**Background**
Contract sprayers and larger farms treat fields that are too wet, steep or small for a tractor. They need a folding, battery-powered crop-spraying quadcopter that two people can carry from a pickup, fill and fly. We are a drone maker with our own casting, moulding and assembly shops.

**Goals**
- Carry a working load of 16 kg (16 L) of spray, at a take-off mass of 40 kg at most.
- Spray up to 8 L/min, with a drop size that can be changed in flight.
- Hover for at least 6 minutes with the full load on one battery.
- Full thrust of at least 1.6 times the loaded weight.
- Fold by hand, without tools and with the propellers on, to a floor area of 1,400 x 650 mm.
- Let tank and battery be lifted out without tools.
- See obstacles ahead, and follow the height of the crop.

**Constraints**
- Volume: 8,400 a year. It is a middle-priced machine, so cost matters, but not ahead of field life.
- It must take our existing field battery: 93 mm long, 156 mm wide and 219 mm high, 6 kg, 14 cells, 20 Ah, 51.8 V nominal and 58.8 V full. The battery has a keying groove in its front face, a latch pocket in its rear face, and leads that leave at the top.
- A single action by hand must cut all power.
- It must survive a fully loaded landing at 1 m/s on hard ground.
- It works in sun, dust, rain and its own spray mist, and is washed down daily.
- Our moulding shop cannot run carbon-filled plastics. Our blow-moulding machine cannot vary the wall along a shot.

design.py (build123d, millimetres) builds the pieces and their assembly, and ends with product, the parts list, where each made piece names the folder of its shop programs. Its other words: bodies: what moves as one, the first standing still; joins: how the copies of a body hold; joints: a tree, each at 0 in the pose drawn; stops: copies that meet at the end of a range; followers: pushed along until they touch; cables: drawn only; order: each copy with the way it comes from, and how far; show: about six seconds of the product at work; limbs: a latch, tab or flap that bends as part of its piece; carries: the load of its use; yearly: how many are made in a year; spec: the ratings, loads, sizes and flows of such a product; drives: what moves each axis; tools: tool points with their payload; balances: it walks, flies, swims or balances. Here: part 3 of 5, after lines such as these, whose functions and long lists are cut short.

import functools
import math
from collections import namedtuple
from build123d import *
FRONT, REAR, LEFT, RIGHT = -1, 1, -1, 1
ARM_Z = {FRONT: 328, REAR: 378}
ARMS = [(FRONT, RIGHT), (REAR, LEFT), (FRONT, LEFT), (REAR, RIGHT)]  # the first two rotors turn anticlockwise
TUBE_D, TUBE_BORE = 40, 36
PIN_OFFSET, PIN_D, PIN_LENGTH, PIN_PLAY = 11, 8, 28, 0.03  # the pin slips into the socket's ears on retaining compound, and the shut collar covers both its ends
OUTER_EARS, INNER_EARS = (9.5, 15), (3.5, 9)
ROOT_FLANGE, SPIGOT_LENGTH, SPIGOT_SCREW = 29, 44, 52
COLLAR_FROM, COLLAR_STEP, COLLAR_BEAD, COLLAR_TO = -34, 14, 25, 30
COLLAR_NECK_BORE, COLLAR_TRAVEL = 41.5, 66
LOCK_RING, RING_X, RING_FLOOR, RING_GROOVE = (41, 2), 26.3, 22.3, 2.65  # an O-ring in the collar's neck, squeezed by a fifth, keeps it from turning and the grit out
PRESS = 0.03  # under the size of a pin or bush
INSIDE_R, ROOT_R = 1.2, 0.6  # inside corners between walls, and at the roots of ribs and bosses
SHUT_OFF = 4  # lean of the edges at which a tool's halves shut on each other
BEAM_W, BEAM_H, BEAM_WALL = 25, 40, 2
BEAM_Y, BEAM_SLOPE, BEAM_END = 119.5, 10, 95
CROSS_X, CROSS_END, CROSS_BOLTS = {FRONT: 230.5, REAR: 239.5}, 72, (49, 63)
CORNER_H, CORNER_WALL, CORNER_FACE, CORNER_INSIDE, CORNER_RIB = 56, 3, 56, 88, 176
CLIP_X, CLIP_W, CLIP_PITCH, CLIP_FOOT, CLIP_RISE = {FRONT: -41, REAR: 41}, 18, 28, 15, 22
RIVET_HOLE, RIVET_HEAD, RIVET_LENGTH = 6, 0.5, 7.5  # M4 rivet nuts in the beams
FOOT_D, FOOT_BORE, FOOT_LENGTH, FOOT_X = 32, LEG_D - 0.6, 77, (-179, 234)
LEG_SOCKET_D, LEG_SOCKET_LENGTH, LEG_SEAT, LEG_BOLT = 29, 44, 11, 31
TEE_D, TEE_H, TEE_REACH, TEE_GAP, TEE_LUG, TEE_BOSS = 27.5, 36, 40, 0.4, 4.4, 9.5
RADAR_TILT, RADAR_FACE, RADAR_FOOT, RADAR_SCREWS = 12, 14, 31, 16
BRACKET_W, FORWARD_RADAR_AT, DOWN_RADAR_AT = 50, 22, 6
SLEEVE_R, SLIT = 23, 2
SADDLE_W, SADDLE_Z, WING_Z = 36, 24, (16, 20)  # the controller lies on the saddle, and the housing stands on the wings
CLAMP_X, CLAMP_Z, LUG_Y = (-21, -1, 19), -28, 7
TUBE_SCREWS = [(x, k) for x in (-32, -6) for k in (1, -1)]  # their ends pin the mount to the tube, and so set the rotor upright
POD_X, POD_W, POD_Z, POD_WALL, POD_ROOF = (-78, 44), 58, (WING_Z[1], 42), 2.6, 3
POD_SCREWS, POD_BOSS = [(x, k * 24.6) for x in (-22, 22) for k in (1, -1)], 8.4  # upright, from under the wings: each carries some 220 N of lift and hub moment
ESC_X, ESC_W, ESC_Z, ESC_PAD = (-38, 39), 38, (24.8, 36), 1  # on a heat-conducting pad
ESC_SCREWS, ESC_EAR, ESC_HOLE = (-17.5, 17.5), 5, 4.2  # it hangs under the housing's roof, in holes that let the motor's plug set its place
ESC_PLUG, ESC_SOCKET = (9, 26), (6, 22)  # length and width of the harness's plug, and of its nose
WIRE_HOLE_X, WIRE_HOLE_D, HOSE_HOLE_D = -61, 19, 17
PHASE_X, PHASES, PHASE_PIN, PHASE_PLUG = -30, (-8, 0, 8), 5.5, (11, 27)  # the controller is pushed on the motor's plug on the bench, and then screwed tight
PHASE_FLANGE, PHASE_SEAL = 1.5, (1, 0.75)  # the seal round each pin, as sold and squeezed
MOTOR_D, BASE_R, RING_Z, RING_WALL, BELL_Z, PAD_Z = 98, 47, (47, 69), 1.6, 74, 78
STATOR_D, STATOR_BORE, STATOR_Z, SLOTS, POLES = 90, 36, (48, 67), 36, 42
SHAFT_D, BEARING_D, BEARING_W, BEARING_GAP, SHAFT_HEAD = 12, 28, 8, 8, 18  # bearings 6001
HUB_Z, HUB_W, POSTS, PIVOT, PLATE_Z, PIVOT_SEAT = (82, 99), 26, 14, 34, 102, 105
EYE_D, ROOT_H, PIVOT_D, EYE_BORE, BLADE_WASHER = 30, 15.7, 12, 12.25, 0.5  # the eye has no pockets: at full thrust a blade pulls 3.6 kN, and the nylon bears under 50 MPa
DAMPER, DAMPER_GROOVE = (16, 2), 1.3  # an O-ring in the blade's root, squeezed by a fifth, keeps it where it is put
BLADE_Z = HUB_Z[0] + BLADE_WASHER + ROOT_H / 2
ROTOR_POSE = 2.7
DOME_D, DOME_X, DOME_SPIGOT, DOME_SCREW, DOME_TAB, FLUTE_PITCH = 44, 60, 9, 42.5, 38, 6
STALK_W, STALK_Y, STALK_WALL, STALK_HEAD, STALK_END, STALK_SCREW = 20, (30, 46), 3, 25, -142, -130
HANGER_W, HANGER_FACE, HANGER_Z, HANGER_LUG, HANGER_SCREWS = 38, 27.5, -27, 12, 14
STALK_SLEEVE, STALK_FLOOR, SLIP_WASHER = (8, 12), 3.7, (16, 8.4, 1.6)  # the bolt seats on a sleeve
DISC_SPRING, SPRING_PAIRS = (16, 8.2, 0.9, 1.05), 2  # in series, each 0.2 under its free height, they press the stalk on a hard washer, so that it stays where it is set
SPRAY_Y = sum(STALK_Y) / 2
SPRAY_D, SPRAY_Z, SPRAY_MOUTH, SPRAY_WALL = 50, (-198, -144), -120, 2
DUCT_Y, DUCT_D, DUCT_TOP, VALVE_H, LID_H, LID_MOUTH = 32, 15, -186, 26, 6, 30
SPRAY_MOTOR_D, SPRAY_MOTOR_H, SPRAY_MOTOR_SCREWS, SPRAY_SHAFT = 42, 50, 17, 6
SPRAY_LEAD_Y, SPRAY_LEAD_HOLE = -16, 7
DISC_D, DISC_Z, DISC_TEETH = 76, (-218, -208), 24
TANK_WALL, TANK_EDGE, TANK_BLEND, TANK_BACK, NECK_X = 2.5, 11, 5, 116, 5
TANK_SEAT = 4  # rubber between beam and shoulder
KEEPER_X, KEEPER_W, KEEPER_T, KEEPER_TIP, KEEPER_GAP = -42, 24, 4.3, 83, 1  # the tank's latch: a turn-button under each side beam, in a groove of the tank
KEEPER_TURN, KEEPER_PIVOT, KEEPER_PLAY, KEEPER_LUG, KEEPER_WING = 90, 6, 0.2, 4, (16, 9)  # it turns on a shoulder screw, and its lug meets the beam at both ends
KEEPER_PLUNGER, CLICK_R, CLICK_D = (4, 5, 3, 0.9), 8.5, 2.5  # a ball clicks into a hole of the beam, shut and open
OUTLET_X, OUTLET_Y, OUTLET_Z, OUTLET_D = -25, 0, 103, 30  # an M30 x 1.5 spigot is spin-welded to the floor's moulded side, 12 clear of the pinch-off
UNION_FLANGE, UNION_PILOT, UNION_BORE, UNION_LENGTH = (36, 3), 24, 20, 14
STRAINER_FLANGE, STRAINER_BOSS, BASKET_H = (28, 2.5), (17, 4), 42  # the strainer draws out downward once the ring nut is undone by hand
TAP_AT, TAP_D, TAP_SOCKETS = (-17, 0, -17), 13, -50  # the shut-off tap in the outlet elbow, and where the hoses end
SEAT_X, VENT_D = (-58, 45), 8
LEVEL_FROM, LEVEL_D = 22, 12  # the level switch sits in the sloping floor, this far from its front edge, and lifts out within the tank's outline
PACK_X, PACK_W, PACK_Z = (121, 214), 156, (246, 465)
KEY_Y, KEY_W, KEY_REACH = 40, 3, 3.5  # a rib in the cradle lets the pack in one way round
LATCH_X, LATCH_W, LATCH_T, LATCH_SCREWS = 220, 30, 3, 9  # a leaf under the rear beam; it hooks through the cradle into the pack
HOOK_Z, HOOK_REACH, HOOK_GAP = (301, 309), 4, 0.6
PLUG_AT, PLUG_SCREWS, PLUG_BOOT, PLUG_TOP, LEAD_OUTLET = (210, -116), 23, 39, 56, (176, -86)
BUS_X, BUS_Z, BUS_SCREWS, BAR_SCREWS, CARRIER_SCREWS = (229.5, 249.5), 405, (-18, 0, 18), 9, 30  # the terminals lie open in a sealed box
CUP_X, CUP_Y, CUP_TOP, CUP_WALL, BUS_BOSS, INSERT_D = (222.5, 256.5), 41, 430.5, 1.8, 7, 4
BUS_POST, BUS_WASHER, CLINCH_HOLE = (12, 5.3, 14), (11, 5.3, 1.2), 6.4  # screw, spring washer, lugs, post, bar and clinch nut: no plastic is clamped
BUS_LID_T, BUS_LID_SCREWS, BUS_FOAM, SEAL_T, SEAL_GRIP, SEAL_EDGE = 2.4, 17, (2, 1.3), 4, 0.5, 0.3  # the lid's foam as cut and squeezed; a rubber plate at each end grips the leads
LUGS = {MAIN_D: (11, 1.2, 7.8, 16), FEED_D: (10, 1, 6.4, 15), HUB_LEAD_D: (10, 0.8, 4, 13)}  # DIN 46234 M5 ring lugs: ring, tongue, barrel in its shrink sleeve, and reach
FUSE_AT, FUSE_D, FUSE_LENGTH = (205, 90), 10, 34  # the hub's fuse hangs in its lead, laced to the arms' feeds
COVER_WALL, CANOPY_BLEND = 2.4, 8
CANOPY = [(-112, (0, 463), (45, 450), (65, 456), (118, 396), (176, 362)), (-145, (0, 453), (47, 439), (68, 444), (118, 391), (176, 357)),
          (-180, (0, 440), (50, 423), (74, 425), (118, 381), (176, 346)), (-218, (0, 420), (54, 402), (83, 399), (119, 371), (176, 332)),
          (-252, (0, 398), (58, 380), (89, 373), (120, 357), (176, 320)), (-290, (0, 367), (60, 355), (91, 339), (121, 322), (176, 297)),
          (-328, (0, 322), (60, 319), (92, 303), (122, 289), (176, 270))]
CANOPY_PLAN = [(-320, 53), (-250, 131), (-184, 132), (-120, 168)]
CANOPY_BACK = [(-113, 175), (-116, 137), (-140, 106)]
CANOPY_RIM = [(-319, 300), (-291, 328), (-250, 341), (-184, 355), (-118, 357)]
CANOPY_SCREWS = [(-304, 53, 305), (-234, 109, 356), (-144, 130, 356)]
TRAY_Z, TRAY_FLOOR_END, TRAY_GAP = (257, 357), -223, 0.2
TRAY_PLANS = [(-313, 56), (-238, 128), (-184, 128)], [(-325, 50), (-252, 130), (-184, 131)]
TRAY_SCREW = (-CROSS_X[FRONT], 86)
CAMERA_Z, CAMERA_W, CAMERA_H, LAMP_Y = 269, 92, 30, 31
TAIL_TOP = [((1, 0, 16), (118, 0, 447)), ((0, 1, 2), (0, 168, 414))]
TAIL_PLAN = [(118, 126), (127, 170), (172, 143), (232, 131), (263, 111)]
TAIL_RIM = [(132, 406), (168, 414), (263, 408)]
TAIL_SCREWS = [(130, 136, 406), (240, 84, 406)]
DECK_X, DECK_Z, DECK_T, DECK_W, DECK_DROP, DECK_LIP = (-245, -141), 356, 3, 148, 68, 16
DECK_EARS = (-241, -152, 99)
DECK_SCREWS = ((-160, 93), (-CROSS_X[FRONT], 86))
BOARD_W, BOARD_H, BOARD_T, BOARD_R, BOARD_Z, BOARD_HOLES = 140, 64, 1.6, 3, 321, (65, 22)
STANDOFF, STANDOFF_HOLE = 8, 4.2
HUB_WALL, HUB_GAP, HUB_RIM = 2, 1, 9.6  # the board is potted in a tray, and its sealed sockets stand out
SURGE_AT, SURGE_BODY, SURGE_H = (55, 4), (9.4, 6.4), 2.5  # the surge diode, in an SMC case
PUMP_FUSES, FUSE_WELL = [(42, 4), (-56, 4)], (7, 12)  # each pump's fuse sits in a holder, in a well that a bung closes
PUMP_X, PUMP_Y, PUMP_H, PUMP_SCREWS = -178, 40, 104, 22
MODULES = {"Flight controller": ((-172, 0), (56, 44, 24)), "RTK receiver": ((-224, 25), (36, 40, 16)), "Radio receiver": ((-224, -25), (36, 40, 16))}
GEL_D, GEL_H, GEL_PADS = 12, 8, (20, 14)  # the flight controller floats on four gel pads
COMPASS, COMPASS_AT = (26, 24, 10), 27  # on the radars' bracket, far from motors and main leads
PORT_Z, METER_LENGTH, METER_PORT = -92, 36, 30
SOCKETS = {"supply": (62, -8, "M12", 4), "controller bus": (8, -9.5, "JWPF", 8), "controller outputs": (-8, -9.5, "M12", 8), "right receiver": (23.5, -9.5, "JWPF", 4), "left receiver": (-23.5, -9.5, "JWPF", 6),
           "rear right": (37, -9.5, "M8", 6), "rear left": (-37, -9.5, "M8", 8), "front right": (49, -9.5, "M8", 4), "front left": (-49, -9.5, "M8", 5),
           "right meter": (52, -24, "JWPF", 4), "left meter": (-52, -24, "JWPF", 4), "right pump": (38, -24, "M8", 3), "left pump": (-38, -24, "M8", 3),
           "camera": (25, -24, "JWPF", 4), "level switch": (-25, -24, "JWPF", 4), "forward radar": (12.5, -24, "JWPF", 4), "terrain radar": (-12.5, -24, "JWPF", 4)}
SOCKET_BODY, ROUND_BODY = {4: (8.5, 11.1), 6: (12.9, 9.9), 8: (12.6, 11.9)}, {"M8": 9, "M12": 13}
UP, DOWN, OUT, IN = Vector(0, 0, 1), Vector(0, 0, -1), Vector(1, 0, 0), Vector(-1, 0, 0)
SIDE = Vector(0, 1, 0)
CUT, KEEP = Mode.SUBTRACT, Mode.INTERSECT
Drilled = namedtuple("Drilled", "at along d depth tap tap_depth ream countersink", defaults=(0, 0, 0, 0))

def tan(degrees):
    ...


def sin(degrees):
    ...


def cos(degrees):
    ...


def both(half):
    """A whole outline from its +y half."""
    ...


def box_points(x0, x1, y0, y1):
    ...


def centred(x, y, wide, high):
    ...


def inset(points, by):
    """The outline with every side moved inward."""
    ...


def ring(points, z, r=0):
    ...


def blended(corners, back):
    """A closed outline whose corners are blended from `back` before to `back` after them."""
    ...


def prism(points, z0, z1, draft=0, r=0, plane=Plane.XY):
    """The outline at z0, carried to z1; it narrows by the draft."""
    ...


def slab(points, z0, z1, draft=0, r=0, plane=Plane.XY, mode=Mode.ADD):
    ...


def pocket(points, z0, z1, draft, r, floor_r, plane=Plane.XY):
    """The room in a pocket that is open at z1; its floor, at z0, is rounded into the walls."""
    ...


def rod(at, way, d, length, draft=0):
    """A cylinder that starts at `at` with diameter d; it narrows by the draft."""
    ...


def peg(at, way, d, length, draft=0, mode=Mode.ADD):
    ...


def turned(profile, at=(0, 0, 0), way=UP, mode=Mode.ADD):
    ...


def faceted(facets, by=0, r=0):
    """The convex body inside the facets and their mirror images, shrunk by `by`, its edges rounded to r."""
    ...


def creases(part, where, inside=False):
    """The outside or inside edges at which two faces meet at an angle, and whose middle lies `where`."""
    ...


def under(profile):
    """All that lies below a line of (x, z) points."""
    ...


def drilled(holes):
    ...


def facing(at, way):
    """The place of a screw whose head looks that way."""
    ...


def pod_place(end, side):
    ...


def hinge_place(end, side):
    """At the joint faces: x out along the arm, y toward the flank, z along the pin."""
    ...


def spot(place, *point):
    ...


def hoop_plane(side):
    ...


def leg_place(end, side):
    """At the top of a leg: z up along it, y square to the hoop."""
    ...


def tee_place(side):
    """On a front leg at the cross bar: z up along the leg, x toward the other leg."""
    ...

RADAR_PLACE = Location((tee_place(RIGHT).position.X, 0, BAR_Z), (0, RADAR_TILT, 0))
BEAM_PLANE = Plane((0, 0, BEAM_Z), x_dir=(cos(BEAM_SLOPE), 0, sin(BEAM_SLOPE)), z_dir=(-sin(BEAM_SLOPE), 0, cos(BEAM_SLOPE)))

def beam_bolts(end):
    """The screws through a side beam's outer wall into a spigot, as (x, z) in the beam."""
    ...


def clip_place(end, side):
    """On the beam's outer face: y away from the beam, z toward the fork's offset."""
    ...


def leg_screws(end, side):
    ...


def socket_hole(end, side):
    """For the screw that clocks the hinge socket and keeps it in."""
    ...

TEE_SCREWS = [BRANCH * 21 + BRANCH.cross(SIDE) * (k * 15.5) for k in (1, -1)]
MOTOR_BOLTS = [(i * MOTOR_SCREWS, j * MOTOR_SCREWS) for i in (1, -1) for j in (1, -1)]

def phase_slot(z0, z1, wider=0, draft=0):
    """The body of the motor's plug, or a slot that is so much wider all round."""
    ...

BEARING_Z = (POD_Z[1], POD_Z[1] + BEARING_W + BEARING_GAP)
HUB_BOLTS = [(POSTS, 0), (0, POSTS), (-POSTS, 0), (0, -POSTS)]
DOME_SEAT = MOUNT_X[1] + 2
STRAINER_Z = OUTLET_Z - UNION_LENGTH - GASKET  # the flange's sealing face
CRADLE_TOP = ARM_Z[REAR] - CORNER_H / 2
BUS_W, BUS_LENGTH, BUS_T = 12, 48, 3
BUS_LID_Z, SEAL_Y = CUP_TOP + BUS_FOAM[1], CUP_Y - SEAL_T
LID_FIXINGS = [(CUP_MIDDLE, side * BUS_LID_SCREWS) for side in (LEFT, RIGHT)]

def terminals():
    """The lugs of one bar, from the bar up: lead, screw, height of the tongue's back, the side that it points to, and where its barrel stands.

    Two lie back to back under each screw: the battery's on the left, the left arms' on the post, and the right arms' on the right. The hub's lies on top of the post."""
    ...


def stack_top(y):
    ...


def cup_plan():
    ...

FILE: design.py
def make_bus_gasket():
    """As cut; the lid seats on two bosses, and squeezes it by a third."""
    with BuildPart() as gasket:
        slab(inset(cup_plan(), 0.4), BUS_LID_Z - BUS_FOAM[0], BUS_LID_Z, r=2.5)
        add([rod((*at, BUS_LID_Z), DOWN, BUS_BOSS + 0.2, BUS_FOAM[0]) for at in LID_FIXINGS], mode=CUT)
    return gasket.part


def make_bus_lid():
    with BuildPart() as lid:
        slab(inset(cup_plan(), 0.3), BUS_LID_Z, BUS_LID_Z + BUS_LID_T, 2, 2.5)
        add([rod((*at, BUS_LID_Z), UP, 3.3, BUS_LID_T, -1) for at in LID_FIXINGS], mode=CUT)
    return lid.part

def bus_holes():
    return [Drilled(Vector(0, y, BUS_T), DOWN, d, BUS_T + 1) for ys, d in ((BUS_SCREWS, CLINCH_HOLE), ((-BAR_SCREWS, BAR_SCREWS), 3.2)) for y in ys]


def make_bus_bar():
    with BuildPart() as bar:
        Box(BUS_W, BUS_LENGTH, BUS_T, align=(Align.CENTER, Align.CENTER, Align.MIN))
        drilled(bus_holes())
    return bar.part


# Covers
def screw_well(x, y, z, top, head=7.6, hole=4.4):
    """A boss that reaches from a cover down to z, and the well in it for the screw's head."""
    boss = rod((x, y, z), UP, head + 3.4, top - z, -0.6)
    return boss, [rod((x, y, z + WELL_FLOOR), UP, head, top - z, -0.6), rod((x, y, z - 1), UP, hole, WELL_FLOOR + 2)]


WELL_FLOOR = 2.2


def canopy_wells():
    sizes = [(6.2, 3.2), (7.6, 4.4), (7.6, 4.4)]
    return [screw_well(x, side * y, z, z + 60, *size) for (x, y, z), size in zip(CANOPY_SCREWS, sizes) for side in (1, -1)]


@functools.cache
def canopy_body(by=0):
    """Outside of the canopy, or the room under it when shrunk by its wall."""
    sections = []
    for k, (x, *row) in enumerate(CANOPY):
        a, b = CANOPY[max(k - 1, 0)], CANOPY[min(k + 1, len(CANOPY) - 1)]
        half = []
        for j, (y, z) in enumerate(row):
            p, q = row[max(j - 1, 0)], row[min(j + 1, len(row) - 1)]
            half.append((z - by * math.hypot(1, (b[j + 1][1] - a[j + 1][1]) / (b[0] - a[0]), (q[1] - p[1]) / (q[0] - p[0])), y))
        sections.append(blended([Vector(x, y, z) for z, y in both(half + [(240, row[-1][0])])], CANOPY_BLEND))
    with BuildPart() as body:
        add(Solid.make_loft(sections))
        plan = both(CANOPY_PLAN + [(-100, CANOPY_PLAN[-1][1] + 11)])
        slab(inset(plan, by - 0.8), 280, 480, 1, 5 - by, mode=KEEP)
    return body.part


def canopy_back():
    return prism(both([(0, CANOPY_BACK[0][1]), *CANOPY_BACK]), 340, 480, -1)


CANOPY_END = Plane((CANOPY_BACK[0][0] - 1, 0, CANOPY_RIM[-1][1]), z_dir=(cos(SHUT_OFF), 0, sin(SHUT_OFF)))  # the leaning end of both skirts


def make_canopy():
    wells = canopy_wells()
    with BuildPart() as room:
        add(canopy_body(COVER_WALL))
        fillet(creases(room.part, lambda at: at.Z > CANOPY_RIM[0][1] and at.X < CANOPY_BACK[0][0]), INSIDE_R)
        add([boss for boss, _ in wells], mode=CUT)
        fillet(room.edges(Select.NEW), ROOT_R)
        add(under(CANOPY_RIM), mode=CUT)
    with BuildPart() as canopy:
        add(canopy_body())
        with BuildPart(mode=CUT):
            add(under(CANOPY_RIM))
            add([boss for boss, _ in wells], mode=CUT)
        add(room.part, mode=CUT)
        add([cut for _, cuts in wells for cut in cuts], mode=CUT)
        add(canopy_back(), mode=CUT)
        split(bisect_by=CANOPY_END, keep=Keep.BOTTOM)
    return canopy.part


def tray_body(by=0):
    """Outside of the nose tray, or the room in it when shrunk by its wall."""
    low, high = (inset(both(plan + [(-150, plan[-1][1])]), by) for plan in TRAY_PLANS)
    with BuildPart() as body:
        add(Solid.make_loft([ring(low, TRAY_Z[0], 5 - by), ring(high, TRAY_Z[1], 5 - by)], ruled=True))
        split(bisect_by=Plane.XY.offset(TRAY_Z[0] + by), keep=Keep.TOP)
    return body.part


TRAY_BACK = [(TRAY_FLOOR_END, TRAY_Z[0] - 1), (-210, 284), (-187.5, 295), (-184, TRAY_Z[1] + 1)]  # the last stretch leans 3 degrees for the mould
TRAY_LEAN = math.degrees(math.atan2(TRAY_PLANS[0][0][0] - TRAY_PLANS[1][0][0], TRAY_Z[1] - TRAY_Z[0]))
CAMERA = Plane((TRAY_PLANS[0][0][0] - (CAMERA_Z - TRAY_Z[0]) * tan(TRAY_LEAN), 0, CAMERA_Z), x_dir=SIDE, z_dir=(-cos(TRAY_LEAN), 0, -sin(TRAY_LEAN)))
TRAY_SEAT = ARM_Z[FRONT] - CORNER_H / 2


def tray_room():
    """The room in the nose tray, with its floor rounded into the walls."""
    with BuildPart() as room:
        add(tray_body(COVER_WALL))
        fillet(room.faces().sort_by(Axis.Z)[0].edges(), INSIDE_R)
    return room.part


def tray_holes():
    return [Drilled(CAMERA.origin + SIDE * y, -CAMERA.z_dir, d, 4) for y, d in ((0, 17), (LAMP_Y, 3.4), (-LAMP_Y, 3.4))]


def make_nose_tray(cast=False):
    z = TRAY_Z[0]
    with BuildPart() as tray:
        add(tray_body())
        add(tray_room(), mode=CUT)
        add(under([(x, top - TRAY_GAP) for x, top in CANOPY_RIM]), mode=KEEP)
        add(under(TRAY_BACK), mode=CUT)
        for side in (1, -1):
            x, y, top = CANOPY_SCREWS[0]
            peg((x, side * y, top), DOWN, 7.2, top - z - 1, -0.6)
            fillet(tray.edges(Select.NEW), ROOT_R)
            peg((x, side * y, z), UP, 4.8, top - z - 10, 0.6, CUT)
            peg((x, side * y, top), DOWN, 2.45, 8.5, 0.7, CUT)
            slab(box_points(TRAY_FLOOR_END - 4, -200, side * 98, side * 124), z - 1, z + COVER_WALL + 1, 1, 3, mode=CUT)  # room for a leg
            x, y = TRAY_SCREW
            peg((x, side * y, TRAY_SEAT), DOWN, 11, TRAY_SEAT - z - 1, -0.6)
            fillet(tray.edges(Select.NEW), ROOT_R)
            peg((x, side * y, TRAY_SEAT - WELL_FLOOR), DOWN, 7.6, TRAY_SEAT - z, -0.6, CUT)
            peg((x, side * y, TRAY_SEAT), DOWN, 4.4, 3, mode=CUT)
        if not cast:
            drilled(tray_holes())
    return tray.part


def tail_wells():
    return [screw_well(x, side * y, z, z + 45) for x, y, z in TAIL_SCREWS for side in (1, -1)]


def tail_body(by=0):
    """Outside of the tail cover, or the room under it when shrunk by its wall."""
    with BuildPart() as body:
        slab(inset(both(TAIL_PLAN), by - 0.5), 390, 455, 2, 5 - by)
        add(faceted(TAIL_TOP, by, 20 - by), mode=KEEP)
        slab(inset(box_points(100, PACK_X[1] + 1, -PACK_W / 2 - 1, PACK_W / 2 + 1), -by), 370, 460, -1.5, 4 + by, mode=CUT)
    return body.part


def tail_room():
    """The room under the tail cover, with its corners rounded."""
    with BuildPart() as room:
        add(tail_body(COVER_WALL))
        fillet(creases(room.part, lambda at: at.Z > TAIL_RIM[0][1]), INSIDE_R)
        add([boss for boss, _ in tail_wells()], mode=CUT)
        fillet(creases(room.part, lambda at: at.Z > TAIL_RIM[0][1] and at.X > PACK_X[1]), ROOT_R)  # the front bosses run into the wall's round
    return room.part


def plug_window():
    x, y = PLUG_AT
    return [prism(box_points(x - 19, x + 19, y - 9, y + 9), 460, 400, -1, 3), prism(box_points(x - 30, x + 30, y - 22, y + 12), 400, 416, 2, 2)]


def make_tail_cover():
    wells = tail_wells()
    with BuildPart() as cover:
        add(tail_body())
        with BuildPart(mode=CUT):
            add(tail_room())
            add(under(TAIL_RIM))
            add([boss for boss, _ in wells], mode=CUT)
        add([cut for _, cuts in wells for cut in cuts], mode=CUT)
        add(plug_window(), mode=CUT)
    return cover.part


# Avionics deck
def deck_plan():
    """The flat top of the deck, between its two bends."""
    (x0, x1), (ear0, ear1, ear), w = DECK_X, DECK_EARS, DECK_W / 2
    return both([(x0 + DECK_T, w), (ear0, w), (ear0, ear), (ear1, ear), (ear1, w), (x1 - 2 * DECK_T, w)])


RECEIVERS = list(MODULES)[1:]


def module_screws(name):
    (x, y), size = MODULES[name]
    return [(x + k * (size[0] / 2 - 6), y) for k in (1, -1)]


def pump_screws(side):
    return [(PUMP_X + k * PUMP_SCREWS, side * PUMP_Y) for k in (1, -1)]


def deck_top_holes():
    screws = [(x, side * y, 4.5) for side in (1, -1) for x, y in [*DECK_SCREWS, *pump_screws(RIGHT)]]
    return screws + [(x, y, 3.4) for name in RECEIVERS for x, y in module_screws(name)]


BOARD_SCREWS = [(i * BOARD_HOLES[0], j * BOARD_HOLES[1]) for i in (1, -1) for j in (1, -1)]
BOARD = Plane((DECK_X[0] - STANDOFF, 0, BOARD_Z), x_dir=-SIDE, z_dir=IN)


def make_avionics_deck():
    """A channel: the deep flange in front carries the hub board, and the lip behind stiffens it under the pumps."""
    x, top = DECK_X[0], DECK_Z + DECK_T
    with BuildPart() as deck:
        slab(deck_plan(), DECK_Z, top)
        for bend, way, drop in ((x + DECK_T, -1, DECK_DROP), (DECK_X[1] - 2 * DECK_T, 1, DECK_LIP)):
            with BuildSketch(Plane.XZ):
                with Locations((bend, DECK_Z - DECK_T)):
                    Circle(2 * DECK_T)
                    Circle(DECK_T, mode=CUT)
                    Polygon(*box_points(0, way * 10, 0, 10)[::way], align=None, mode=KEEP)
                Polygon(*box_points(bend + way * DECK_T, bend + way * 2 * DECK_T, top - drop, DECK_Z - DECK_T)[::way], align=None)
            extrude(amount=DECK_W / 2, both=True)
        for px, py, d in deck_top_holes():
            peg((px, py, top), DOWN, d, DECK_T, mode=CUT)
        for y, z in BOARD_SCREWS:
            peg((x, y, BOARD_Z + z), IN, STANDOFF_HOLE, DECK_T, mode=CUT)
    return deck.part


def make_hub_board():
    with BuildPart() as board:
        with BuildSketch():
            RectangleRounded(BOARD_W, BOARD_H, BOARD_R)
            with Locations(*BOARD_SCREWS):
                Circle(1.6, mode=CUT)
        extrude(amount=BOARD_T)
    return board.part


HUB_BACK = DECK_T - STANDOFF


def hub_room():
    """The room in the hub's tray; the board lies on four bosses at z = 0."""
    with BuildPart() as room:
        add(pocket(inset(box_points(-BOARD_W / 2, BOARD_W / 2, -BOARD_H / 2, BOARD_H / 2), -HUB_GAP), HUB_BACK + HUB_WALL, HUB_RIM, -1, BOARD_R, HUB_WALL / 2))
        add([rod((x, y, 0), DOWN, 7.6, -HUB_BACK, -1) for x, y in BOARD_SCREWS], mode=CUT)
        fillet(room.edges(Select.NEW), ROOT_R)
    return room.part


def make_hub_tray():
    with BuildPart() as tray:
        slab(inset(box_points(-BOARD_W / 2, BOARD_W / 2, -BOARD_H / 2, BOARD_H / 2), -HUB_GAP - HUB_WALL), HUB_BACK, HUB_RIM, -1, BOARD_R + HUB_WALL)
        add([hub_room(), *(rod((x, y, 0), DOWN, STANDOFF_HOLE + 0.2, -HUB_BACK, -1) for x, y in BOARD_SCREWS)], mode=CUT)
    return tray.part


def make_hub_potting():
    """Poured round the board and its parts; plugs keep a well open over each screw and each pump's fuse."""
    with BuildPart() as potting:
        add(hub_room())
        split(bisect_by=Plane.XY.offset(HUB_RIM - 0.5), keep=Keep.BOTTOM)
        slab(box_points(-BOARD_W / 2, BOARD_W / 2, -BOARD_H / 2, BOARD_H / 2), 0, BOARD_T, r=BOARD_R, mode=CUT)
        add([rod((x, y, BOARD_T), UP, 7.5, HUB_RIM) for x, y in BOARD_SCREWS], mode=CUT)
        for y, up, housing, poles in SOCKETS.values():
            if housing in ROUND_BODY:
                peg((-y, up, BOARD_T), UP, ROUND_BODY[housing], HUB_RIM, mode=CUT)
            else:
                slab(centred(-y, up, *SOCKET_BODY[poles]), BOARD_T, HUB_RIM, mode=CUT)
        for y, up in PUMP_FUSES:
            slab(centred(-y, up, *FUSE_WELL), BOARD_T, HUB_RIM, r=1, mode=CUT)
        slab(centred(-SURGE_AT[0], SURGE_AT[1], *SURGE_BODY), BOARD_T, BOARD_T + SURGE_H, mode=CUT)
    return potting.part


# Bought parts
HEADS = {"ISO4762": {3: (5.5, 3), 4: (7, 4), 5: (8.5, 5), 6: (10, 6)}, "ISO7380": {3: (5.7, 1.65), 4: (7.6, 2.2), 5: (9.5, 2.75), 6: (10.5, 3.3)},
         "ISO10642": {3: (6.72, 1.86), 4: (8.96, 2.48)}, "TAPPING": {2.9: (5.5, 2.4), 3.5: (6.6, 2.9)}}


@functools.cache
def make_screw(standard, d, length):
    head, high = HEADS[standard][d]
    r, h = d / 2, head / 2
    tip = [(0, -length), (0.3, -length), (r, 0.8 * d - length)] if standard == "TAPPING" else [(0, -length), (0.76 * r, -length), (r, 0.12 * d - length)]
    crown = {"ISO4762": [(r, 0), (h, 0), (h, 0.9 * high), (0.9 * h, high), (0, high)],
             "ISO7380": [(r, 0), (h, 0), (h, 0.15 * high), (0.8 * h, 0.6 * high), (0.45 * h, high), (0, high)],
             "ISO10642": [(r, -high), (h, 0), (0, 0)],
             "TAPPING": [(r, 0), (h, 0), (h, 0.55 * high), (0.65 * h, high), (0, high)]}[standard]
    with BuildPart() as screw:
        turned(tip + crown)
        with BuildSketch(Plane.XY.offset(crown[-1][1])):
            if standard == "TAPPING":
                Rectangle(0.9 * d, 0.2 * d)
                Rectangle(0.2 * d, 0.9 * d)
            else:
                RegularPolygon(d * (0.4 if standard == "ISO4762" else 0.31), 6, major_radius=False)
        extrude(amount=-0.55 * high, mode=CUT)
    return screw.part


def make_nut():
    d, flats, hexagon, high = 5, 8, 4.7, 6.2
    with BuildPart() as nut:
        with BuildSketch():
            RegularPolygon(flats / 2, 6, major_radius=False)
        extrude(amount=hexagon)
        peg((0, 0, hexagon), UP, 0.93 * flats, high - hexagon, 18)
        peg((0, 0, 0), UP, d, high, mode=CUT)
    return nut.part


def make_dowel(d, length):
    r, c = d / 2, d / 10
    with BuildPart() as pin:
        turned([(0, 0), (r - c, 0), (r, c), (r, length - c), (r - c, length), (0, length)])
    return pin.part


def make_o_ring(bore, cord):
    with BuildPart() as o_ring:
        Torus((bore + cord) / 2, cord / 2)
    return o_ring.part


def make_rivet_nut():
    """As set in a beam's wall, whose outside is z = 0."""
    r, wall = RIVET_HOLE / 2, -BEAM_WALL
    with BuildPart() as nut:
        turned([(2, RIVET_HEAD), (r + 0.2, RIVET_HEAD), (r + 0.5, 0), (r, 0), (r, wall), (r + 0.9, wall), (r + 0.9, wall - 1), (r, wall - 1.3), (r, -RIVET_LENGTH), (2, -RIVET_LENGTH)])
    return nut.part


def make_fuse():
    r = FUSE_D / 2
    with BuildPart() as fuse:
        turned([(0, 0), (2, 0), (r - 0.5, 4), (r - 0.5, 18), (r, 18), (r, FUSE_LENGTH - 4), (2, FUSE_LENGTH), (0, FUSE_LENGTH)])
    return fuse.part


def make_fuse_bung():
    """Its head lies on z = 0."""
    with BuildPart() as bung:
        slab(inset(centred(0, 0, *FUSE_WELL), -0.2), 0, -3, r=1)
        slab(inset(centred(0, 0, *FUSE_WELL), -1.5), 0, 1.5, r=2)
    return bung.part


def make_lug(lead):
    """The back of its tongue lies on z = 0, and its barrel points to +x."""
    ring_d, tongue, barrel, reach = LUGS[lead]
    with BuildPart() as lug:
        peg((0, 0, 0), UP, ring_d, tongue)
        slab(box_points(0, 10, -0.4 * barrel, 0.4 * barrel), 0, tongue)
        peg((9, 0, barrel / 2), OUT, barrel, reach - 9)
        add([rod((0, 0, 0), UP, 5.3, tongue), rod((reach, 0, barrel / 2), IN, lead, 3)], mode=CUT)
    return lug.part


def make_clinch_nut():
    with BuildPart() as nut:
        turned([(2.5, -0.9), (CLINCH_HOLE / 2, -0.9), (CLINCH_HOLE / 2, 0), (4.35, 0), (4.35, 2), (2.5, 2)])
    return nut.part


def make_disc_spring():
    """As fitted, with its rim on z = 0."""
    outside, bore, thickness, high = DISC_SPRING
    with BuildPart() as spring:
        turned([(outside / 2, 0), (outside / 2, thickness), (bore / 2, high), (bore / 2, high - thickness)])
    return spring.part


def make_plunger(d, length, ball, stroke):
    """The case of a ball plunger, whose face is z = 0; its spring is not drawn."""
    r, lip = ball / 2, 0.15
    mouth = math.sqrt(r ** 2 - (r - stroke - lip) ** 2)
    with BuildPart() as case:
        turned([(0, -length), (d / 2 - 0.3, -length), (d / 2, 0.3 - length), (d / 2, 0), (mouth, 0), (mouth, -lip), (r + 0.04, -lip), (r + 0.04, -ball), (0, -ball)])
    return case.part


def make_ball(d):
    with BuildPart() as ball:
        Sphere(d / 2)
    return ball.part


KEEPER_SHOULDER, KEEPER_THREAD = KEEPER_PLAY + KEEPER_T - RIVET_HEAD, 7


def make_shoulder_screw():
    r, end = KEEPER_PIVOT / 2, -KEEPER_SHOULDER - KEEPER_THREAD
    with BuildPart() as screw:
        turned([(0, end), (1.5, end), (2, end + 0.5), (2, -KEEPER_SHOULDER), (r, -KEEPER_SHOULDER), (r, 0), (6, 0), (6, 2), (5.5, 2.5), (0, 2.5)])
        with BuildSketch(Plane.XY.offset(2.5)):
            RegularPolygon(1.5, 6, major_radius=False)
        extrude(amount=-2, mode=CUT)
    return screw.part


def stator_sketch():
    with BuildSketch() as iron:
        Circle(STATOR_D / 2)
        with PolarLocations(0, SLOTS):
            Polygon((30, -1.1), (43.4, -2.3), (43.9, -0.8), (46, -0.8), (46, 0.8), (43.9, 0.8), (43.4, 2.3), (30, 1.1), align=None, mode=CUT)
        with PolarLocations(24, 6):
            SlotOverall(17, 4.5, rotation=90, mode=CUT)
        Circle(STATOR_BORE / 2, mode=CUT)
    return iron.sketch


def make_stator():
    with BuildPart() as stator:
        extrude(stator_sketch().moved(Pos(0, 0, STATOR_Z[0])), STATOR_Z[1] - STATOR_Z[0])
    return stator.part


def make_windings():
    z0, z1 = STATOR_Z
    with BuildPart() as windings:
        with PolarLocations(0, SLOTS):
            add(prism([(30.5, -1), (43, -2.1), (43, 2.1), (30.5, 1)], z0, z1))
        with PolarLocations(0, SLOTS, start_angle=180 / SLOTS):
            add([prism([(30.5, -2.4), (43, -3.5), (43, 3.5), (30.5, 2.4)], z, z + way * 2, 25) for z, way in ((z0, -1), (z1, 1))])
    return windings.part


def make_magnet_ring():
    inside = MOTOR_D / 2 - RING_WALL
    with BuildPart() as ring_:
        turned([(inside, RING_Z[0]), (MOTOR_D / 2 - 0.6, RING_Z[0]), (MOTOR_D / 2, RING_Z[0] + 0.6), (MOTOR_D / 2, RING_Z[1] - 0.6), (MOTOR_D / 2 - 0.6, RING_Z[1]), (inside, RING_Z[1])])
        with PolarLocations(0, POLES):
            slab(box_points(STATOR_D / 2 + 0.45, inside + 0.2, -2.7, 2.7), STATOR_Z[0], STATOR_Z[1] - 0.2)
    return ring_.part


def controller_socket(grip=0):
    return prism(centred(0, sum(ESC_Z) / 2, ESC_SOCKET[1] + grip, 7 + grip), ESC_X[0], ESC_X[0] + ESC_SOCKET[0] / 2, r=2, plane=Plane.YZ)


def make_speed_controller():
    z0, z1 = ESC_Z
    with BuildPart() as controller:
        slab(box_points(*ESC_X, -ESC_W / 2, ESC_W / 2), z0, z1, r=3)
        for x in ESC_SCREWS:
            turned([(0, z0), (4, z0), (4, z1 - ESC_EAR), (ESC_HOLE / 2, z1 - ESC_EAR), (ESC_HOLE / 2, z1), (0, z1)], (x, 0, 0), mode=CUT)
        add([controller_socket(), *(rod((PHASE_X, y, z1), DOWN, PHASE_PIN, 9.5) for y in PHASES)], mode=CUT)
    return controller.part


def make_controller_plug():
    """Ends the arm's harness; its nose seals in the controller, and latches there."""
    with BuildPart() as plug:
        slab(centred(0, sum(ESC_Z) / 2, ESC_PLUG[1], ESC_Z[1] - ESC_Z[0]), ESC_X[0] - ESC_PLUG[0], ESC_X[0], r=3, plane=Plane.YZ)
        add(controller_socket(2 * PRESS))
    return plug.part


def make_controller_pad():
    with BuildPart() as pad:
        slab(inset(box_points(*ESC_X, -SADDLE_W / 2, SADDLE_W / 2), 2), SADDLE_Z, SADDLE_Z + ESC_PAD, r=2)
    return pad.part


PHASE_FACE = ESC_Z[1] + PHASE_SEAL[1]


def make_phase_seal():
    with BuildPart() as seal:
        add(phase_slot(PHASE_FACE - PHASE_SEAL[0], PHASE_FACE))
        add([rod((PHASE_X, y, PHASE_FACE), DOWN, PHASE_PIN - 0.2, PHASE_SEAL[0]) for y in PHASES], mode=CUT)
    return seal.part


def make_phase_plug():
    """Soldered to the three phases, and potted in the slot of the motor's base."""
    z = PHASE_FACE
    with BuildPart() as plug:
        add([phase_slot(z, POD_Z[1] + 1), phase_slot(POD_Z[1] - 1.5, POD_Z[1], PHASE_FLANGE)])
        for y in PHASES:
            turned([(0, z), (PHASE_PIN / 2, z), (PHASE_PIN / 2, z - 8), (PHASE_PIN / 2 - 1, z - 9), (0, z - 9)], (PHASE_X, y, 0))
    return plug.part


def make_lamp_module():
    with BuildPart() as module:
        peg((DOME_SEAT, 0, 0), IN, 35, 2)
        chamfer(module.edges().sort_by(Axis.X)[-1], 0.4)
        add([rod((DOME_SEAT, 9 * cos(60 * k), 9 * sin(60 * k)), OUT, 6, 3, 15) for k in range(6)])
    return module.part


def make_grommet(hole, z0, z1, blind=False):
    """Rubber lining of a hole in an arm, with a lip at each end."""
    r, bore = hole / 2 + 0.1, 0 if blind else hole / 2 - 0.9
    with BuildPart() as grommet:
        turned([(bore, z0 - 1), (r + 0.6, z0 - 1), (r + 0.6, z0), (r, z0), (r, z1), (r + 0.6, z1), (r + 0.6, z1 + 1), (bore, z1 + 1)], (WIRE_HOLE_X, 0, 0))
    return grommet.part


def make_lead_grommet():
    """Seals the motor's lead in the roof of the atomizer's body."""
    r, top = SPRAY_LEAD_HOLE / 2 + 0.25, SPRAY_Z[1] + 2
    with BuildPart() as grommet:
        turned([(2.05, top - 2.4), (r - 0.1, top - 2.4), (r, top), (r + 0.7, top), (r + 0.7, top + 1), (2.8, top + 3), (2.05, top + 3)], (0, SPRAY_LEAD_Y, 0))
    return grommet.part


def make_drip_valve():
    """Screws down into the duct on its own seal; the hose pushes in at the top."""
    with BuildPart() as valve:
        turned([(2.5, -8), (5, -8), (5, 0), (6.5, 0), (6.5, 12), (5.5, 13), (5.5, 18), (6.5, 19), (6.5, VALVE_H), (4, VALVE_H), (4, VALVE_H - 10), (2.5, VALVE_H - 10)], (0, -DUCT_Y, DUCT_TOP))
    return valve.part


def outrunner(top, d, length, shaft):
    """Hollows a sealed motor's can, and leaves its stator and two bearing seats."""
    r = d / 2
    turned([(0, top - 2), (shaft / 2 + 0.03, top - 2), (shaft / 2 + 0.03, top - 7), (r - 1.5, top - 7), (r - 1.5, top - 11), (r - 9, top - 11), (r - 9, top - length + 11),
            (r - 1.5, top - length + 11), (r - 1.5, top - length + 7), (shaft / 2 + 0.03, top - length + 7), (shaft / 2 + 0.03, top - length), (0, top - length)], mode=CUT)


def magnet_shaft(top, d, length, shaft, end):
    r = d / 2 - 9.5
    turned([(0, top - 3), (shaft / 2, top - 3), (shaft / 2, top - 7.1), (shaft / 2 + 2, top - 7.1), (shaft / 2 + 2, top - 11), (r, top - 11), (r, top - length + 11), (shaft / 2 + 2, top - length + 11),
            (shaft / 2 + 2, top - length + 7.1), (shaft / 2, top - length + 7.1), (shaft / 2, end), (0, end)])


SPRAY_MOTOR_TOP = SPRAY_Z[1] - 0.5
SPRAY_SHAFT_END = DISC_Z[0] + 2.5


def make_atomizer_motor():
    with BuildPart() as motor:
        peg((0, 0, SPRAY_MOTOR_TOP), DOWN, SPRAY_MOTOR_D - 0.4, SPRAY_MOTOR_H)
        outrunner(SPRAY_MOTOR_TOP, SPRAY_MOTOR_D, SPRAY_MOTOR_H, SPRAY_SHAFT)
        add([rod((k * SPRAY_MOTOR_SCREWS, 0, SPRAY_MOTOR_TOP), DOWN, 3, 6.5) for k in (1, -1)], mode=CUT)
    return motor.part


def make_atomizer_rotor():
    with BuildPart() as rotor:
        magnet_shaft(SPRAY_MOTOR_TOP, SPRAY_MOTOR_D, SPRAY_MOTOR_H, SPRAY_SHAFT, SPRAY_SHAFT_END)
        slab(box_points(SPRAY_SHAFT / 2 - 0.5, 5, -5, 5), SPRAY_SHAFT_END, DISC_Z[1] + 3, mode=CUT)
        peg((0, 0, SPRAY_SHAFT_END), UP, 3, 7, mode=CUT)
    return rotor.part


def make_pump():
    """Hangs from z = 0: motor, wobble drive and diaphragm head; the inlet looks down, the outlet to +y."""
    with BuildPart() as pump:
        slab(box_points(-28, 28, -28, 28), 0, -6.5, r=8)
        turned([(0, -6), (24, -6), (24, -56), (28, -60), (28, -80), (0, -80)])
        slab(box_points(-30, 30, -30, 30), -80, -PUMP_H, r=12)
        add([rod((0, 0, -PUMP_H), DOWN, 15, 14), rod((0, 29, PORT_Z), SIDE, 10, 11)])
        outrunner(0, 48, 58, 8)
        turned([(0, -57), (24, -62), (24, -78), (0, -78)], mode=CUT)
        peg((0, 0, -74), OUT, 3, 30, mode=CUT)  # breather
        add([rod((0, 0, -PUMP_H - 14), UP, 10, 8), rod((0, 0, -PUMP_H - 14), UP, 7, 14 + PUMP_H + PORT_Z), rod((0, 0, PORT_Z), SIDE, 7, 40), rod((0, 0, PORT_Z - 6), UP, 44, 12)], mode=CUT)
        add([rod((k * PUMP_SCREWS, 0, 0), DOWN, 4, 6.5) for k in (1, -1)], mode=CUT)
    return pump.part


def make_pump_rotor():
    with BuildPart() as rotor:
        magnet_shaft(0, 48, 58, 8, -70)
        peg((0, 0, -68), (0.1, 0, -1), 38, 4)
    return rotor.part


def make_flow_meter():
    """Pushed on a pump's outlet along z; its own outlet looks to +x."""
    with BuildPart() as meter:
        slab(box_points(-12, 12, -13, 13), 6, METER_LENGTH + 1, r=4)
        add([rod((0, 0, 0), UP, 18, 6), rod((0, 0, METER_PORT), OUT, 12, 20)])
        add([rod((0, 0, 0), UP, 10, 10), rod((0, 0, 0), UP, 6, METER_PORT + 3), rod((0, 0, METER_PORT), OUT, 5.4, 20), rod((14, 0, METER_PORT), OUT, 8, 6)], mode=CUT)
    return meter.part


def make_module(name):
    (cx, cy), (x, y, z) = MODULES[name]
    with BuildPart() as module:
        slab(box_points(-x / 2, x / 2, -y / 2, y / 2), 0, z, 2, 4)
        slab(box_points(-x / 4, x / 4, -y / 2 + 8, y / 2 - 8), z, z + 2, 10, 3)
        if name in RECEIVERS:
            add([rod((px - cx, py - cy, 0), UP, 3, 7) for px, py in module_screws(name)], mode=CUT)
    return module.part


def make_gel_pad():
    with BuildPart() as pad:
        peg((0, 0, 0), UP, GEL_D, GEL_H)
    return pad.part


def make_compass():
    x, y, z = COMPASS
    with BuildPart() as compass:
        slab(box_points(-x / 2, x / 2, -y / 2, y / 2), 0, z, 2, 3)
    return compass.part


def make_radar(offset):
    """Its back lies on z = 0."""
    with BuildPart() as radar:
        slab(box_points(-33, 33, -33, 33), 0, 5, r=5)
        slab(box_points(-32, 32, -32, 32), 5, 16, 4, 5)
        add([rod((offset, k * RADAR_SCREWS, 0), UP, 3, 6.5) for k in (1, -1)], mode=CUT)
    return radar.part


def make_camera_housing():
    with BuildPart() as housing:
        with BuildSketch():
            SlotOverall(CAMERA_W, CAMERA_H)
        extrude(amount=6)
        chamfer(housing.edges().group_by(Axis.Z)[-1], 1.5)
        add([rod((0, 0, 0), DOWN, 16, 22), rod((0, 0, 6), UP, 20, 5, 10)])
        add([rod((0, 0, 9.5), UP, 13, 2), *(cut for k in (1, -1) for cut in (rod((k * LAMP_Y, 0, 5), UP, 16, 1), rod((k * LAMP_Y, 0, 0), UP, 3, 4.5)))], mode=CUT)
    return housing.part


def make_lens(d):
    with BuildPart() as lens:
        turned([(0, 0), (d / 2, 0), (d / 2, 0.8), (d / 4, 1.5), (0, 1.7)])
    return lens.part


def make_battery():
    (x0, x1), w, (z0, z1) = PACK_X, PACK_W / 2, PACK_Z
    with BuildPart() as battery:
        slab(box_points(x0, x1, -w, w), z0, z1, r=4)
        fillet(battery.edges().group_by(Axis.Z)[0], INSIDE_R)
        slab(box_points(x0 + 14, x0 + 44, 16 - w, w - 16), z1, z1 - 26, 4, 4, mode=CUT)  # grip
        slab(box_points(x0 + 40, x0 + 66, 20 - w, w - 20), z1 - 10, z1 - 26, r=2, mode=CUT)
        slab(box_points(x0 - 1, x0 + 16, 16 - w, w - 16), z1, z1 - 5, mode=CUT)
        slab(box_points(x1 - 14, x1 + 1, 22 - w, w - 22), z1, z1 - 4, mode=CUT)
        add([prism(box_points(x0 + 28, x0 + 56, side * (w - 8), side * (w + 1)), z1, z1 - 3) for side in (1, -1)], mode=CUT)
        slab([(x0 + 12, 1 - w), (x0 + 18, -w - 13), (x0 + 36, -w - 13), (x0 + 41, 1 - w)], z1 - 8, z1 - 14, r=1)  # finger tab
        slab(box_points(LEAD_OUTLET[0] - 13, LEAD_OUTLET[0] + 17, -w - 19, 1 - w), z1 - 16, z1 - 4, 8, 5)
        add([rod((x1 - 21, y, z1), DOWN, 3, 0.5) for y in range(-30, -6, 6)] + [rod((x1 - 21, 4, z1), DOWN, 10, 0.5)], mode=CUT)  # charge lamps and switch
        slab(box_points(x0, x0 + KEY_REACH + 1.5, KEY_Y - KEY_W - 0.5, KEY_Y + KEY_W + 0.5), z0, CRADLE_TOP + 2, mode=CUT)
        slab(box_points(x1 - HOOK_REACH, x1, -LATCH_W / 2 - 2, LATCH_W / 2 + 2), HOOK_Z[0] - HOOK_GAP / 2, HOOK_Z[1] + 2, mode=CUT)
    return battery.part


SOCKET_Z = ARM_Z[REAR] + CORNER_H / 2


def make_power_socket():
    with BuildPart() as socket:
        slab(box_points(-28, 28, -9, 9), 0, 6, r=4)
        slab(box_points(-18, 18, -8, 8), 6, 27, r=3)
        slab(box_points(-14, 14, -27, -8), 0, 9.5, 12, 3)  # release key
        add([rod((k * PLUG_SCREWS, 0, 0), UP, 4.5, 6) for k in (1, -1)] + [rod((k * 8, 0, 27), DOWN, 11, 16) for k in (1, -1)], mode=CUT)
        add([rod((k * 8, 0, 11), UP, 7, 14) for k in (1, -1)])  # the pins are on the dead side
    return socket.part


def make_battery_plug():
    with BuildPart() as plug:
        slab(box_points(-18, 18, -8, 8), 27, PLUG_BOOT, r=3)
        for k in (1, -1):
            turned(box_points(3.5, 5.5, 11.5, 27), (k * 8, 0, 0))  # each live contact lies deep in an insulating sleeve
    return plug.part


def make_plug_boot():
    with BuildPart() as boot:
        add(Solid.make_loft([ring(box_points(-18, 18, -8, 8), PLUG_BOOT, 3), ring(box_points(-11, 11, -7.9, 7.9), PLUG_TOP, 3)], ruled=True))
    return boot.part


def make_tank_union():
    """A threaded spigot; its flange is welded on z = 0, and its pilot centres it in the tank's hole."""
    r, bore, pilot, (flange, high) = OUTLET_D / 2, UNION_BORE / 2, UNION_PILOT / 2 - 0.1, UNION_FLANGE
    with BuildPart() as union:
        turned([(bore, -UNION_LENGTH), (r - 1, -UNION_LENGTH), (r, 1 - UNION_LENGTH), (r, -high), (flange / 2, -high), (flange / 2, 0), (pilot, 0), (pilot, 1.5), (bore, 1.5)])
    return union.part


def make_outlet_strainer():
    """A basket with a push-in collet for the elbow; its flange seals on z = 0."""
    r, (flange, high), (boss, length) = UNION_BORE / 2 - 0.2, STRAINER_FLANGE, STRAINER_BOSS
    with BuildPart() as strainer:
        turned([(6, -high - length), (boss / 2, -high - length), (boss / 2, -high), (flange / 2, -high), (flange / 2, 0), (r, 0), (r, 6), (r - 1.3, BASKET_H), (0, BASKET_H), (0, BASKET_H - 1.5),
                (r - 2.6, BASKET_H - 1.5), (r - 1.5, 8), (6, 6)])
        with PolarLocations(0, 12):
            slab(box_points(6, r + 1, -0.6, 0.6), 9, BASKET_H - 3, mode=CUT)
    return strainer.part

def make_outlet_elbow():
    """Push-in elbow with a tap and two sockets for 10 mm hose; its shoulder is at z = 0."""
    tap, z, branch = Vector(TAP_AT), TAP_AT[2], TAP_SOCKETS + 16
    with BuildPart() as elbow:
        add([rod((0, 0, 12), DOWN, 12, 12), rod((0, 0, 0), DOWN, 16, 24), rod((0, 0, z), IN, 14, -branch), rod(tap + UP * 9, DOWN, TAP_D + 5, 22), rod((branch, -16, z), SIDE, 15, 32),
             *(rod((branch, k * 8, z), IN, 13.6, 22) for k in (1, -1))])
        add([rod((0, 0, 12), DOWN, 9, 33.5), rod((0, 0, z), IN, 8, -branch), rod(tap + UP * 7, DOWN, TAP_D + 0.1, 20), rod((branch, -12, z), SIDE, 9.5, 24),
             *(rod((x, k * 8, z), IN, d, 22) for k in (1, -1) for x, d in ((branch, 7), (TAP_SOCKETS, 10)))], mode=CUT)
        slab(box_points(tap.X - 12, tap.X + 2.5, -2.5, 12), z - 9, z - 14, mode=CUT)  # the lever's quarter turn
    return elbow.part


def make_outlet_tap():
    """The tap's plug about its bore, open, with its lever below."""
    with BuildPart() as tap:
        peg((0, 0, 6.9), DOWN, TAP_D, 19.9)
        slab(box_points(-26, 0, -2.45, 2.45), -9.3, -13)
        peg((-TAP_D, 0, 0), OUT, 8, 2 * TAP_D, mode=CUT)
    return tap.part


def make_push_in(hole, wall, inside, outside):
    """A vent or sensor whose rubber body buttons into a hole; its head bears on z = 0."""
    r, head = hole / 2 + 0.15, hole / 2 + 4
    with BuildPart() as part:
        turned([(0, -inside), (r / 2, -inside), (r + 0.4, -wall - 0.8), (r + 0.4, -wall), (r, -wall), (r, 0), (head, 0), (head, outside / 2), (3, outside / 2 + 1), (2.6, outside), (0, outside)])
    return part.part


LEVEL_NOSE, LEVEL_PLUG = (6.5, 13), (10, 5.5, 24)  # the level switch's nose, and the diameter and ends of its plug


def make_level_switch():
    with BuildPart() as switch:
        add(make_push_in(LEVEL_D, TANK_WALL, 14, 7))
        peg((0, 0, 0), UP, *LEVEL_NOSE)
    return switch.part


def make_level_plug():
    d, start, end = LEVEL_PLUG
    with BuildPart() as plug:
        turned([(0, start), (d / 2, start), (d / 2, end - 7), (2.5, end), (0, end)])
        peg((0, 0, 0), UP, *LEVEL_NOSE, mode=CUT)
    return plug.part


def make_tank_seat():
    with BuildPart() as seat:
        peg((0, 0, 0), DOWN, 16, TANK_SEAT)
    return seat.part


def make_bus_insert():
    with BuildPart() as insert:
        turned(box_points(1.5, INSERT_D / 2, -4, 0))
    return insert.part


# Where every copy stands
SIDES = (LEFT, RIGHT)
PODS, HINGES = [pod_place(*arm) for arm in ARMS], [hinge_place(*arm) for arm in ARMS]
HANGERS = [pod_place(REAR, side) * Pos(WIRE_HOLE_X, 0, 0) * Rot(Z=90 + 90 * side) for side in SIDES]
SPRAYS = [hanger * Pos(0, SPRAY_Y, 0) for hanger in HANGERS]
ROTORS = [pod * Rot(Z=-end * side * ROTOR_POSE) for pod, (end, side) in zip(PODS, ARMS)]
PIVOTS = [rotor * Rot(Z=turn) * Pos(PIVOT, 0, 0) for rotor in ROTORS for turn in (90, -90)]
SIDE_BEAMS = [BEAM_PLANE.location * Pos(0, side * BEAM_Y, 0) for side in SIDES]
CROSS_BEAMS = [Pos(end * CROSS_X[end], 0, ARM_Z[end]) for end in (FRONT, REAR)]
LEGS, TEES = [leg_place(*arm) for arm in ARMS], [tee_place(side) for side in SIDES]
CLIPS = [clip_place(*arm) for arm in ARMS]
KEEPERS = [beam * Pos(KEEPER_X, 0, -BEAM_H / 2) * Rot(Z=90 - 90 * side) for beam, side in zip(SIDE_BEAMS, SIDES)]
PUMPS = [Location((PUMP_X, side * PUMP_Y, DECK_Z), (0, 0, 90 - 90 * side)) for side in SIDES]
METERS = [Plane(spot(pump, 0, 30, PORT_Z), x_dir=OUT, z_dir=SIDE * side).location for pump, side in zip(PUMPS, SIDES)]
POWER = Pos(*PLUG_AT, SOCKET_Z)
OUTLET = Pos(OUTLET_X, OUTLET_Y, STRAINER_Z - STRAINER_FLANGE[1] - STRAINER_BOSS[1])
HERE = [Location()]


def on(places, *spots):
    """Each spot, given as (point, the way it looks), on each of the places."""
    return [place * facing(at, way) for place in places for at, way in spots]


def raised(places, *heights):
    return [place * Pos(0, 0, z) for place in places for z in heights]


def socket_screw(end, side):
    hole = socket_hole(end, side)
    return facing(hole.at + UP * ARM_Z[end], -hole.along)


def lug_places(lead):
    return [Plane((bus, lug.y, lug.back), x_dir=SIDE * lug.way, z_dir=UP * lug.up).location for bus in BUS_X for lug in terminals() if lug.d == lead]


def on_terminals(ys, rise):
    return [Pos(bus, y, stack_top(y) + rise) for bus in BUS_X for y in ys]


CLICK_DEPTH = KEEPER_PLUNGER[2] / 2 - math.sqrt(KEEPER_PLUNGER[2] ** 2 - CLICK_D ** 2) / 2
SPRING_SEAT = STALK_Y[0] + STALK_FLOOR + SLIP_WASHER[2]
LEG_PAD = LEG_SOCKET_D / 2 + 0.6 - LEG_BOLT * tan(0.8)
PLACES = {
    "Side beam": SIDE_BEAMS, "Cross beam": CROSS_BEAMS, "Arm clip": CLIPS,
    "Front left corner": [Pos(0, 0, ARM_Z[FRONT])], "Front right corner": [Pos(0, 0, ARM_Z[FRONT])], "Rear left corner": [Pos(0, 0, ARM_Z[REAR])], "Rear right corner": [Pos(0, 0, ARM_Z[REAR])],
    "Side beam bolt": [beam * facing((x, side * BEAM_W / 2, z), SIDE * side) for beam, side in zip(SIDE_BEAMS, SIDES) for end in ARM_Z for x, z in beam_bolts(end)],
    "Cross beam bolt": on(CROSS_BEAMS, *(((0, side * y, BEAM_H / 2), UP) for side in SIDES for y in CROSS_BOLTS)),
    "Cross beam nut": on(CROSS_BEAMS, *(((0, side * y, -BEAM_H / 2), DOWN) for side in SIDES for y in CROSS_BOLTS)),
    "Clip screw": on(CLIPS, *(((k * CLIP_PITCH / 2, 2.9, 0), SIDE) for k in (-1, 1))),
    "Rivet nut": on(CLIPS, *(((k * CLIP_PITCH / 2, 0, 0), SIDE) for k in (-1, 1))) + on(KEEPERS, ((0, 0, 0), DOWN))
    + on(CROSS_BEAMS[1:], *(((0, side * y, up * BEAM_H / 2), UP * up) for y, up in ((CARRIER_SCREWS, 1), (LATCH_SCREWS, -1)) for side in SIDES)),
    "Tank keeper": KEEPERS, "Keeper screw": on(KEEPERS, ((0, 0, -KEEPER_PLAY - KEEPER_T), DOWN)),
    "Keeper plunger": on(KEEPERS, ((0, CLICK_R, -KEEPER_PLAY), UP)), "Keeper ball": on(KEEPERS, ((0, CLICK_R, CLICK_DEPTH - KEEPER_PLUNGER[2] / 2), UP)),
    "Battery latch": HERE, "Latch screw": on(CROSS_BEAMS[1:], *(((0, side * LATCH_SCREWS, 0.05 - BEAM_H / 2 - LATCH_T), DOWN) for side in SIDES)),
    "Tank seat": on(SIDE_BEAMS, *(((x, 0, BEAM_H / 2), DOWN) for x in SEAT_X)),
    "Landing hoop": [hoop_plane(side).location for side in SIDES],
    "Foot sleeve": [hoop_plane(side).location * Pos(x, 0, 0) for side in SIDES for x in FOOT_X],
    "Leg socket A": LEGS[:2], "Leg socket B": LEGS[2:],
    "Leg bolt": [leg * facing((0, end * side * LEG_PAD, -LEG_BOLT), SIDE * (end * side)) for leg, (end, side) in zip(LEGS, ARMS)],
    "Leg nut": [leg * facing((0, -end * side * LEG_PAD, -LEG_BOLT), SIDE * (-end * side)) for leg, (end, side) in zip(LEGS, ARMS)],
    "Leg screw": [Pos(x, y, ARM_Z[end] + CORNER_H / 2) for end, side in ARMS for x, y in leg_screws(end, side)],
    "Leg tee A": TEES, "Leg tee B": TEES, "Cross bar": [Pos(RADAR_PLACE.position)], "Radar bracket": [RADAR_PLACE],
    "Tee screw": on(TEES, *((at + SIDE * TEE_LUG, SIDE) for at in TEE_SCREWS)),
    "Bracket screw": on([RADAR_PLACE], *(((16, k * RADAR_SCREWS, 5), UP) for k in SIDES)),
    "Forward radar": [RADAR_PLACE * Pos(-RADAR_FACE, 0, FORWARD_RADAR_AT) * Rot(Y=-90)],
    "Terrain radar": [RADAR_PLACE * Pos(DOWN_RADAR_AT, 0, -RADAR_FOOT) * Rot(X=180)],
    "Radar screw": on([RADAR_PLACE], *(s for k in SIDES for s in (((3.5 - RADAR_FACE, k * RADAR_SCREWS, FORWARD_RADAR_AT), OUT), ((27, k * RADAR_SCREWS, 3.5 - RADAR_FOOT), UP)))),
    "Hinge socket": HINGES, "Arm root": HINGES, "Lock collar": HINGES,
    "Lock ring": on(HINGES, ((RING_X, 0, 0), OUT)), "Stop ring": on(HINGES, ((COLLAR_TO + COLLAR_TRAVEL + 0.97, 0, 0), OUT)),
    "Hinge pin": [hinge * Pos(0, PIN_OFFSET, -PIN_LENGTH / 2) for hinge in HINGES],
    "Hinge bush": on(HINGES, *(((0, PIN_OFFSET, k * (INNER_EARS[1] - 0.2)), DOWN * k) for k in (1, -1))),
    "Socket screw": [socket_screw(*arm) for arm in ARMS],
    "Root screw": [hinge * facing((SPIGOT_SCREW, 0, -end * side * (TUBE_D / 2 - 0.04)), DOWN * (end * side)) for hinge, (end, side) in zip(HINGES, ARMS)],
    "Right arm tube": PODS[::3], "Left arm tube": PODS[1:3], "Hose grommet": PODS[1::2], "Blanking grommet": PODS[::2], "Wire bush": PODS,
    "Motor mount": PODS, "Pod housing": PODS, "Speed controller": PODS, "Controller plug": PODS, "Controller pad": PODS, "Phase seal": PODS, "Lamp dome": PODS, "Lamp module": PODS,
    "Mount screw": on(PODS, *(((x, -LUG_Y, CLAMP_Z), -SIDE) for x in CLAMP_X)),
    "Tube screw": on(PODS, *(((x, k * SLEEVE_R, 0), SIDE * k) for x, k in TUBE_SCREWS)),
    "Controller screw": on(PODS, *(((x, 0, ESC_Z[1] - ESC_EAR), DOWN) for x in ESC_SCREWS)),
    "Pod screw": on(PODS, *(((x, y, WING_Z[0]), DOWN) for x, y in POD_SCREWS)),
    "Dome screw": on(PODS, *(((DOME_SCREW, k * SLEEVE_R, 0), SIDE * k) for k in (1, -1))),
    "Motor base": PODS, "Stator": PODS, "Windings": PODS, "Phase plug": PODS, "Magnet ring": ROTORS, "Motor bell": ROTORS, "Rotor shaft": ROTORS, "Propeller hub": ROTORS, "Hub plate": ROTORS,
    "Motor screw": on(PODS, *(((x, y, POD_Z[1] - POD_ROOF), DOWN) for x, y in MOTOR_BOLTS)),
    "Bearing outer ring": raised(PODS, *BEARING_Z), "Bearing inner ring": raised(PODS, *BEARING_Z),
    "Outer spacer": raised(PODS, BEARING_Z[0] + BEARING_W), "Inner spacer": raised(PODS, BEARING_Z[0] + BEARING_W),
    "Shaft washer": on(PODS, ((0, 0, POD_Z[1]), DOWN)), "Shaft screw": on(PODS, ((0, 0, POD_Z[1] - 1.2), DOWN)),
    "Hub screw": on(ROTORS, *(((x, y, PLATE_Z), UP) for x, y in HUB_BOLTS)),
    "Anticlockwise blade": raised(PIVOTS[:4], BLADE_Z), "Clockwise blade": raised(PIVOTS[4:], BLADE_Z), "Blade strap": raised(PIVOTS, BLADE_Z),
    "Blade bush": raised(PIVOTS, HUB_Z[0]), "Blade washer": raised(PIVOTS, HUB_Z[0], HUB_Z[1] - BLADE_WASHER), "Blade bolt": raised(PIVOTS, PIVOT_SEAT),
    "Blade damper": raised(PIVOTS, (BLADE_Z + ROOT_H / 2 - DAMPER_GROOVE + HUB_Z[1] - BLADE_WASHER) / 2),
    "Stalk hanger": HANGERS, "Atomizer stalk": HANGERS,
    "Hanger screw": on(HANGERS, *(((k * HANGER_SCREWS, -HANGER_LUG, HANGER_Z), -SIDE) for k in SIDES)),
